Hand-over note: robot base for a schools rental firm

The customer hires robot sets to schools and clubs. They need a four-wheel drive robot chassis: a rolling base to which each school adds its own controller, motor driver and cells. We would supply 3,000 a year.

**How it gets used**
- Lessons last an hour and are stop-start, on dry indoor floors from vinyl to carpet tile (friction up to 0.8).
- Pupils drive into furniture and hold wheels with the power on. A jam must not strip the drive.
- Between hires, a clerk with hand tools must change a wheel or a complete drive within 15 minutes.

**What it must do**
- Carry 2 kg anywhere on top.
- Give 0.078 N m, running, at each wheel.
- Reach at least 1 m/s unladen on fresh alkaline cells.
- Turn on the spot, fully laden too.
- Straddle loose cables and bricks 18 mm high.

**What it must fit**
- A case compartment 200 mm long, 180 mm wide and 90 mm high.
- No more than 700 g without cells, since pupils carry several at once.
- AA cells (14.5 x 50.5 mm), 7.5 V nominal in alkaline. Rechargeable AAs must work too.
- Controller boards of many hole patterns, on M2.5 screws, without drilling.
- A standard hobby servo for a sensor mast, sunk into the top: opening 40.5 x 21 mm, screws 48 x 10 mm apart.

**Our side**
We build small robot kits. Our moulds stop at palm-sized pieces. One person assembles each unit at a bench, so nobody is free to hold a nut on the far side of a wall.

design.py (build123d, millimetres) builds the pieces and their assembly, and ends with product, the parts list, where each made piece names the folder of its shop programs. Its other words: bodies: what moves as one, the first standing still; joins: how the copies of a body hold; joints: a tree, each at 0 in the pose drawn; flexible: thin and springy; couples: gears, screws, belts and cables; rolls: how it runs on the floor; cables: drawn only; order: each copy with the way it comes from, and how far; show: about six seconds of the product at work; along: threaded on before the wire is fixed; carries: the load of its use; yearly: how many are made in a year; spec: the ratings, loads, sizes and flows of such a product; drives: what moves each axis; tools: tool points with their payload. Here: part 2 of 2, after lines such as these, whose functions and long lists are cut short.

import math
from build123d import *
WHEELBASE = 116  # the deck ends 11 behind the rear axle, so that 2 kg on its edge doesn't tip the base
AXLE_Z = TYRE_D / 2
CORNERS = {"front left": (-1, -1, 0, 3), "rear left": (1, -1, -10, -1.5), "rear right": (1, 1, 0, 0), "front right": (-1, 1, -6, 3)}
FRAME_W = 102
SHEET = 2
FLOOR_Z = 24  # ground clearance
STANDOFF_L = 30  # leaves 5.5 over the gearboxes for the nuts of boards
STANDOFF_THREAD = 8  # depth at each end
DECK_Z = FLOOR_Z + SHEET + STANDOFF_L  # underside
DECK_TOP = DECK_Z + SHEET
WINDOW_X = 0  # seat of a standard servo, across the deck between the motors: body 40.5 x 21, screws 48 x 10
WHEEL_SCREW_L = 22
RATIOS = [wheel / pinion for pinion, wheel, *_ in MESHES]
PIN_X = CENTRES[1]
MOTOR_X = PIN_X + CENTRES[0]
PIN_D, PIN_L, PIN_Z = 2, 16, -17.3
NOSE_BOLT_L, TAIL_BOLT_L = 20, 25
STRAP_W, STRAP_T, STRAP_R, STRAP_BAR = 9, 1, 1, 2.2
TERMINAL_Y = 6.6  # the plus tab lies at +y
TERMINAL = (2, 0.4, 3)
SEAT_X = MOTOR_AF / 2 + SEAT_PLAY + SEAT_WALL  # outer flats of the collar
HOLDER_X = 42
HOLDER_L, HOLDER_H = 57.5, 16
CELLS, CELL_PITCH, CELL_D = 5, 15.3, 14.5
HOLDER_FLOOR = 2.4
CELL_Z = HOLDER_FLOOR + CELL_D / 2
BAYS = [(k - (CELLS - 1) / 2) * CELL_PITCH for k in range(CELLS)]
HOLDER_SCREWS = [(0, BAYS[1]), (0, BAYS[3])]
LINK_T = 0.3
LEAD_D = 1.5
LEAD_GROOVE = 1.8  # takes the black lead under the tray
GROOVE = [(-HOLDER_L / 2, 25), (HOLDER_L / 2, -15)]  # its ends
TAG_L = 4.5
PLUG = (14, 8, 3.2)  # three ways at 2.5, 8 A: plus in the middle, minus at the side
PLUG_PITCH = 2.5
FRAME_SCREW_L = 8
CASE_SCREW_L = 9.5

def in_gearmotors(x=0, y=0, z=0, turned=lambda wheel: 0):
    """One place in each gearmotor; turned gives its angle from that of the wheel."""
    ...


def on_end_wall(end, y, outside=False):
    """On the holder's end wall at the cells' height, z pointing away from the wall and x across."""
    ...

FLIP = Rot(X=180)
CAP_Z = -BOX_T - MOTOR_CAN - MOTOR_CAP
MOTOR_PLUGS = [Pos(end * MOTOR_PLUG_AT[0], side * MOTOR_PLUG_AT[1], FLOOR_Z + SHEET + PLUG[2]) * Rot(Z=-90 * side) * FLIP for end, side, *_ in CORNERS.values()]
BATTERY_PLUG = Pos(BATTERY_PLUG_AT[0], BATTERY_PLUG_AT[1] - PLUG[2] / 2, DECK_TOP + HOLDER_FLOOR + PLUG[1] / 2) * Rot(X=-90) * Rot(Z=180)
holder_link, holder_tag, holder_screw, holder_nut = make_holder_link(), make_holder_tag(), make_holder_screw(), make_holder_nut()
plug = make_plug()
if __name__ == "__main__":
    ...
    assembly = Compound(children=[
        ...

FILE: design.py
        *[on_end_wall(end, y, True) * Rot(Z=90 * end) * holder_tag for end, y in ((-1, BAYS[-1]), (1, BAYS[0]))],  # Holder tag
        *[Pos(HOLDER_X + x, y, DECK_TOP + HOLDER_FLOOR) * holder_screw for x, y in HOLDER_SCREWS],  # Holder screw
        *[Pos(HOLDER_X + x, y, DECK_Z) * FLIP * holder_nut for x, y in HOLDER_SCREWS],  # Holder nut
        *[at * plug for at in MOTOR_PLUGS + [BATTERY_PLUG]],  # Plug
    ])


# ================================================================ leads
def lead(colour, start, points, plug_at, straight=1):
    """It runs through its first points along start and ends in its own way of the plug."""
    entry = (plug_at * Pos(-PLUG[0] / 2, PLUG_PITCH * (colour == "black"), PLUG[2] / 2)).position
    points = [*map(Vector, points), entry]
    ways = [(b - p).normalized() * (p - a).length + (p - a).normalized() * (b - p).length for a, p, b in zip(points, points[1:], points[2:])]
    ways = [Vector(way.X, way.Y) if (p.Z - a.Z) * (b.Z - p.Z) <= 0 else way for way, a, p, b in zip(ways, points, points[1:], points[2:])]  # level where it lies on something
    ways = [*[Vector(start)] * straight, *ways[straight - 1:], Plane(plug_at).x_dir]
    return {"d": LEAD_D, "finish": f"{colour} plastic", "through": [["frame", list(p), list(way.normalized())] for p, way in zip(points, ways)]}


# All eight motor leads are 150 long. The slack of a motor's upper and lower lead lies in its own quarter of the frame, as (|x|, |y|, z):
# it drops to the floor, makes an open loop there that slides out under the motor, and returns to the plug
LIE_Z = FLOOR_Z + SHEET + LEAD_D / 2
UPPER_SLACK = [(16.5, 6, 43.5), (10.5, 9.5, 42.5), (9.5, 17, 44.5), (13.5, 21.5, 44), (19, 22, 38), (23.5, 19, 31.5), (30, 16, 28.5),
               (38.5, 11.5, LIE_Z), (51, 6.5, LIE_Z), (56.5, 13, LIE_Z), (53, 19, LIE_Z), (35.5, 17.5, LIE_Z), (19.5, 21.5, 27.5)]
LOWER_SLACK = [(20, 11, 30.5), (27, 15.5, 27.5), (36, 10.5, LIE_Z), (50, 3.5, LIE_Z), (65.5, 4, LIE_Z), (69, 9, LIE_Z),
               (67, 15.5, LIE_Z), (50.5, 22.5, LIE_Z), (37, 19.5, LIE_Z), (16.5, 23.5, 27.5)]


def motor_leads(corner, plug_at):
    """From the solder tabs straight through the strap's eyes, then slack to the plug. Red is always on the motor's own plus tab,
    which lies uppermost at front left and rear right and lowest at the other two: so both wheels of a side turn the same way."""
    end, side, *_ = CORNERS[corner]
    motor = dict(zip(CORNERS, in_gearmotors(MOTOR_X, z=CAP_Z - TERMINAL[2] / 2)))[corner]
    leads = []
    for colour, y in (("red", TERMINAL_Y), ("black", -TERMINAL_Y)):
        tab, eye = ((motor * Pos(x, y)).position for x in (TERMINAL[0] / 2, SEAT_X + STRAP_T))
        slack = [(end * x, side * across, z) for x, across, z in (UPPER_SLACK if tab.Z > AXLE_Z else LOWER_SLACK)]
        leads.append(lead(colour, (-end, 0, 0), [tab, eye, *slack], plug_at, 2))
    return leads


def holder_leads():
    """Red from the front tag; black from the rear tag, under the tray; both rise over the front wall and lie across the bays."""
    tag_x, tag_z = HOLDER_L / 2 + LINK_T + LEAD_D / 2, DECK_TOP + CELL_Z - TAG_L
    front, rear = (Vector(HOLDER_X + x, y, DECK_TOP + LEAD_GROOVE / 2) for x, y in GROOVE)
    groove = [rear + (front - rear) * t for t in (-0.01, 0.04, 0.96, 1.01)]
    red = [(HOLDER_X - tag_x, BAYS[-1], tag_z), (8.5, 25.5, 65), (7.7, 20.5, 71), (9, 14, 75.5), (14, 5, 75.8), (19.5, -3.5, 74.2), (25, -9.5, 71.9), (32, -14, 70.3), (41.5, -16.2, 70),
           (50.8, -14, 70.6), (56, -10, 72.2), (58.5, -4, 72.5), (57.7, 2.5, 72.5), (53.7, 10, 71.8), (48.5, 16, 67.5), (43, 19.6, 64.8)]
    black = [(HOLDER_X + tag_x, BAYS[0], tag_z), (74.3, -23, 59.8), *groove, (6, 28.8, 62), (4, 26.5, 68.8), (6.3, 18.5, 75.8), (12.5, 5, 78), (18, -6, 75.8), (23, -11.5, 72.8), (29, -16, 70.8),
             (36, -17.6, 68.8), (44.5, -13.5, 68), (53.5, -10, 69.8), (59.3, -6.3, 71.5), (60.5, 0, 72.3), (58, 7, 71), (53, 14.5, 69.3), (45, 19.5, 67.5)]
    return [lead("red", (-0.7, -0.7, -0.1), red, BATTERY_PLUG), lead("black", (0.25, 0.85, -0.45), black, BATTERY_PLUG)]


# ================================================================ product
GEARMOTOR_STAGES = [("third gear", PIN_X, "Third gear", "Output gear"), ("second gear", 0, "Second gear", "Third gear"),
                    ("first gear", PIN_X, "First gear", "Second gear"), ("rotor", MOTOR_X, "Motor pinion", "First gear")]
MOTOR = "brushed DC motor 130, 7.2 V (2.5 to 9 V), 15400 rpm, 2.8 A stall, short knurled shaft"
HOLDER = "battery holder 5 x AA, open, 7.5 V, with leads"
NUMBERED = list(enumerate(CORNERS, 1))
FOUR = range(1, len(CORNERS) + 1)


def copies(name, numbers):
    return [f"{name}-{n}" for n in numbers]


def axis_of(corner, x):
    end, side, *_ = CORNERS[corner]
    return {"at": [end * (WHEELBASE / 2 - x), side * (FRAME_W / 2 - SHEET), AXLE_Z], "axis": [0, 1, 0]}


def gearmotor_group(n, corner):
    """Teeth, pin and journals are greased before the case goes on; the leads are threaded and soldered after the strap, red to the marked tab."""
    out = [0, CORNERS[corner][1], 0]
    inward = [-v for v in out]
    motor = [{"put": [f"Motor can-{n}", f"Motor cap-{n}", f"Motor shaft-{n}", *copies("Motor terminal", (n, n + 4))]}, {"put": [f"Motor pinion-{n}"], "from": out, "travel": 10}]
    shaft = [{"put": [f"Output shaft-{n}"]}, {"put": [f"Output gear-{n}"], "from": inward, "travel": 16}]
    gearbox = [{"put": [f"Gear cover-{n}"]},
               {"put": copies("Lock nut", (n, n + 4)), "from": inward, "travel": 10},
               *[{"put": [copy], "from": out, "travel": 22} for copy in (f"Gear pin-{n}", f"First gear-{n}", f"Second gear-{n}", f"Third gear-{n}", f"@shaft {n}")],
               {"put": [f"Gear case-{n}"], "from": out, "travel": 25},
               {"put": copies("Case screw", (n, n + 4)), "from": out, "travel": 22},
               {"put": [f"@motor {n}"], "from": inward, "travel": 20},
               {"put": [f"Motor strap-{n}"], "from": inward, "travel": 30}]
    return [{"group": f"motor {n}", "steps": motor}, {"group": f"shaft {n}", "steps": shaft}, {"group": f"gearmotor {n}", "steps": gearbox},
            {"put": [f"@gearmotor {n}"], "from": [0, 0, 1], "travel": 30},
            {"put": [f"Nose bolt-{n}", f"Tail bolt-{n}"], "from": out, "travel": 28}]


def wheel_group(n, corner):
    """The wheel slides on by hand. Its screw clamps it against the shaft's end, with 0.1 N m over the drag of its patch."""
    out = [0, CORNERS[corner][1], 0]
    return [{"group": f"wheel {n}", "steps": [{"put": [f"Hub-{n}"]}, {"put": [f"Tyre-{n}"], "from": out, "travel": 25}]},
            {"put": [f"@wheel {n}"], "from": out, "travel": 18},
            {"put": [f"Wheel screw-{n}"], "from": out, "travel": 25}]


product = {
    "name": "Four-wheel drive robot chassis",
    "yearly": 3000,
    "pieces": {
        "Channel": {"folder": "channel", "material": "aluminium 5052-H32", "finish": "black anodised"},
        "Deck": {"folder": "deck", "material": "aluminium 5052-H32", "finish": "black anodised"},
        "Hub": {"folder": "hub", "material": "ABS", "finish": "#ff6410 plastic"},
        "Tyre": {"folder": "tyre", "material": "rubber NR", "finish": "black rubber"},
        "Gear case": {"folder": "gear_case", "material": "PA6", "finish": "#e0d040 plastic"},
        "Gear cover": {"folder": "gear_cover", "material": "PA6", "finish": "#e0d040 plastic"},
        "Motor strap": {"folder": "motor_strap", "material": "TPU", "finish": "clear"},
        "Motor pinion": {"folder": "motor_pinion", "material": "acetal (POM)", "finish": "white plastic"},
        "First gear": {"folder": "first_gear", "material": "PA6", "finish": "white plastic"},
        "Second gear": {"folder": "second_gear", "material": "acetal (POM)", "finish": "white plastic"},
        "Third gear": {"folder": "third_gear", "material": "PA6-GF30", "finish": "white plastic"},
        "Output gear": {"folder": "output_gear", "material": "acetal (POM)", "finish": "white plastic"},
        "Output shaft": {"folder": "output_shaft", "material": "brass C360", "finish": "brass"},
        "Motor can": {"bought": MOTOR, "material": "steel", "finish": "zinc steel", "grams": 14.5},
        "Motor cap": {"bought": MOTOR, "material": "nylon", "finish": "black plastic", "grams": 1.6},
        "Motor terminal": {"bought": MOTOR, "material": "brass", "finish": "brass", "grams": 0.02},
        "Motor shaft": {"bought": MOTOR, "material": "steel", "finish": "steel", "grams": 0.8},
        "Gear pin": {"bought": f"ISO2338 {PIN_D}x{PIN_L}"},
        "Case screw": {"bought": f"TAPPING 2.2x{CASE_SCREW_L}"},
        "Nose bolt": {"bought": f"ISO7045 M2.5x{NOSE_BOLT_L}"},
        "Tail bolt": {"bought": f"ISO7045 M2.5x{TAIL_BOLT_L}"},
        "Lock nut": {"bought": "ISO10511 M2.5"},
        "Frame screw": {"bought": f"ISO7045 M3x{FRAME_SCREW_L}"},
        "Holder screw": {"bought": f"ISO10642 M3x{FRAME_SCREW_L}", "finish": "zinc steel"},
        "Holder nut": {"bought": "ISO4032 M3"},
        "Wheel screw": {"bought": "flanged pan head screw M3 x 22, DIN 967, with nylon locking patch", "material": "steel", "finish": "nickel", "grams": 1.6,
                        "threads": [{"male": True, "d": 3, "pitch": 0.5, "from": [0, 0, 0], "to": [0, 0, -WHEEL_SCREW_L]}]},
        "Standoff": {"bought": "hexagon standoff M3 x 30, female-female, 5.5 across flats, brass", "material": "brass", "finish": "brass", "grams": 5.93,
                     "threads": [{"male": False, "d": 3, "pitch": 0.5, "from": [0, 0, 0], "to": [0, 0, STANDOFF_THREAD]},
                                 {"male": False, "d": 3, "pitch": 0.5, "from": [0, 0, STANDOFF_L], "to": [0, 0, STANDOFF_L - STANDOFF_THREAD]}]},
        "Holder tray": {"bought": HOLDER, "material": "PP", "finish": "black plastic", "grams": 15},
        "Holder spring": {"bought": HOLDER, "material": "spring steel, nickel plated", "finish": "nickel", "grams": 0.33, "flexible": True},
        "Spring rivet": {"bought": HOLDER, "material": "brass", "finish": "nickel", "grams": 0.17},
        "Plus rivet": {"bought": HOLDER, "material": "brass", "finish": "nickel", "grams": 0.16},
        "Holder link": {"bought": HOLDER, "material": "brass", "finish": "nickel", "grams": 0.2},
        "Holder tag": {"bought": HOLDER, "material": "brass", "finish": "nickel", "grams": 0.06},
        "Plug": {"bought": "keyed crimp power plug, 3 ways at 2.5, 8 A", "material": "nylon", "finish": "black plastic", "grams": 0.4},
    },
    "bodies": {
        "frame": ["Channel-1"],
        **{corner: [f"{name}-{n}" for name in ("Output shaft", "Output gear", "Hub", "Tyre", "Wheel screw")] for n, corner in NUMBERED},
        **{f"{corner} {stage}": [f"{gear}-{n}"] + [f"Motor shaft-{n}"] * (stage == "rotor") for n, corner in NUMBERED for stage, _, gear, _ in GEARMOTOR_STAGES},
    },
    "joins": [*[[f"{a}-{n}", f"{b}-{n}", how] for n in FOUR for a, b, how in (
        ("Output gear", "Output shaft", "press"), ("Motor pinion", "Motor shaft", "press"), ("Motor strap", "Gear cover", "snap"))],
        *[[nut, f"Gear cover-{n}", "press"] for n in FOUR for nut in copies("Lock nut", (n, n + 4))]],
    "joints": [
        *[{"name": corner, "type": "hinge", "on": "frame", "moves": corner, **axis_of(corner, 0)} for corner in CORNERS],
        *[{"name": f"{corner} {stage}", "type": "hinge", "on": "frame", "moves": f"{corner} {stage}", **axis_of(corner, x)} for corner in CORNERS for stage, x, *_ in GEARMOTOR_STAGES],
    ],
    "couples": [{"follows": f"{corner} {stage}", "drive": f"{corner} {GEARMOTOR_STAGES[k - 1][0]}" if k else corner, "ratio": -RATIOS[-1 - k], "between": [f"{gear}-{n}", f"{mate}-{n}"]}
                for n, corner in NUMBERED for k, (stage, _, gear, mate) in enumerate(GEARMOTOR_STAGES)],
    # 15400 rpm through 48:1 is 320 rpm, or 1.3 m/s, unloaded; rated at 0.85 A, peak for moments only, at the stall current of 2.8 A
    "drives": [{"joint": corner, "by": [f"Motor can-{n}", f"Motor shaft-{n}"], "rated": 0.078, "peak": 0.29, "speed": 320 * 6} for n, corner in NUMBERED],
    "rolls": {"along": [-1, 0, 0], "wheels": [[corner, f"Tyre-{n}"] for n, corner in NUMBERED]},
    "tools": [{"on": "Deck-1", "at": [WINDOW_X, 0, DECK_TOP], "payload_kg": 2}],
    "carries": [{"on": ["Deck-1"], "newtons": 20}],
    # Supply: one rail, five AA cells in series, by leads of 0.5 mm2 to Plug-5 (8 A): alkaline 7.5 V behind 1.1 ohm with the springs, or rechargeable 6 V behind 0.5 ohm.
    # It gives 1 A on the level with the payload and 3.4 A at the rated torque. With all four motors stalled it gives 4.3 A (alkaline) or 5.3 A, which is 0.10 or 0.13 N m a wheel;
    # all four reach their peak only on a stiffer 7.2 V pack. Turning on the spot takes 0.037 N m a wheel empty and 0.14 with the payload, at a friction of 0.8:
    # fully laden it is over its rated torque then, so it steers in wide arcs and pivots only on smooth floors.
    # Motors: 0.85 A rated and 2.8 A stalled each, by a red (plus tab) and a black lead of 0.5 mm2 to Plug-1 to Plug-4, which lift out through the deck's window with 110 of lead, or ahead of a servo through the hatch, the rear ones with 60.
    # The chassis is sold without cells, switch, fuse and controller. The owner's driver takes Plug-5 and feeds Plug-1 and 2 (left) from one H-bridge and Plug-3 and 4 (right)
    # from another, in opposite senses to go straight; it must bear 5.6 A a side, and switch off a side that draws over its rated 1.7 A for 5 s (one jammed wheel: 2.1 A).
    # It has no brake, encoder, sensor or stop button; pulling Plug-5 cuts the drives.
    "cables": [*[cable for corner, plug_at in zip(CORNERS, MOTOR_PLUGS) for cable in motor_leads(corner, plug_at)], *holder_leads()],
    # Frame screws and holder nuts are set with medium thread locker.
    "order": [
        {"put": ["Channel-1"]},
        *[step for n, corner in NUMBERED for step in gearmotor_group(n, corner)],
        {"put": copies("Standoff", FOUR), "from": [0, 0, 1], "travel": 30},
        {"put": copies("Frame screw", FOUR), "from": [0, 0, -1], "travel": 12},
        {"put": copies("Plug", FOUR), "from": [0, 0, 1], "travel": 30},
        {"group": "deck", "steps": [
            {"put": ["Holder tray-1", *[f"{name}-{n + 1}" for name in ("Holder spring", "Spring rivet", "Plus rivet") for n in range(CELLS)],
                     *copies("Holder link", range(1, CELLS)), *copies("Holder tag", (1, 2))]},
            {"put": ["Deck-1"], "from": [0, 0, -1], "travel": 10},
            {"put": copies("Holder screw", (1, 2)), "from": [0, 0, 1], "travel": 25},
            {"put": copies("Holder nut", (1, 2)), "from": [0, 0, -1], "travel": 8}]},
        {"put": ["@deck"], "from": [0, 0, 1], "travel": 20},
        {"put": copies("Frame screw", range(5, 9)), "from": [0, 0, 1], "travel": 12},
        {"put": ["Plug-5"], "from": [0, 0, 1], "travel": 20},
        *[step for n, corner in NUMBERED for step in wheel_group(n, corner)],
    ],
    "show": [{"move": {"roll": 300}, "seconds": 2.5}, {"move": {"roll": -100}, "seconds": 2.5}, {"move": {"roll": 0}, "seconds": 1}],
    "spec": {"size": [194, None, 78], "grams": 605, "volts": 7.5, "loads": [{"joint": corner, "newton_metres": 0.078} for corner in CORNERS]},
}
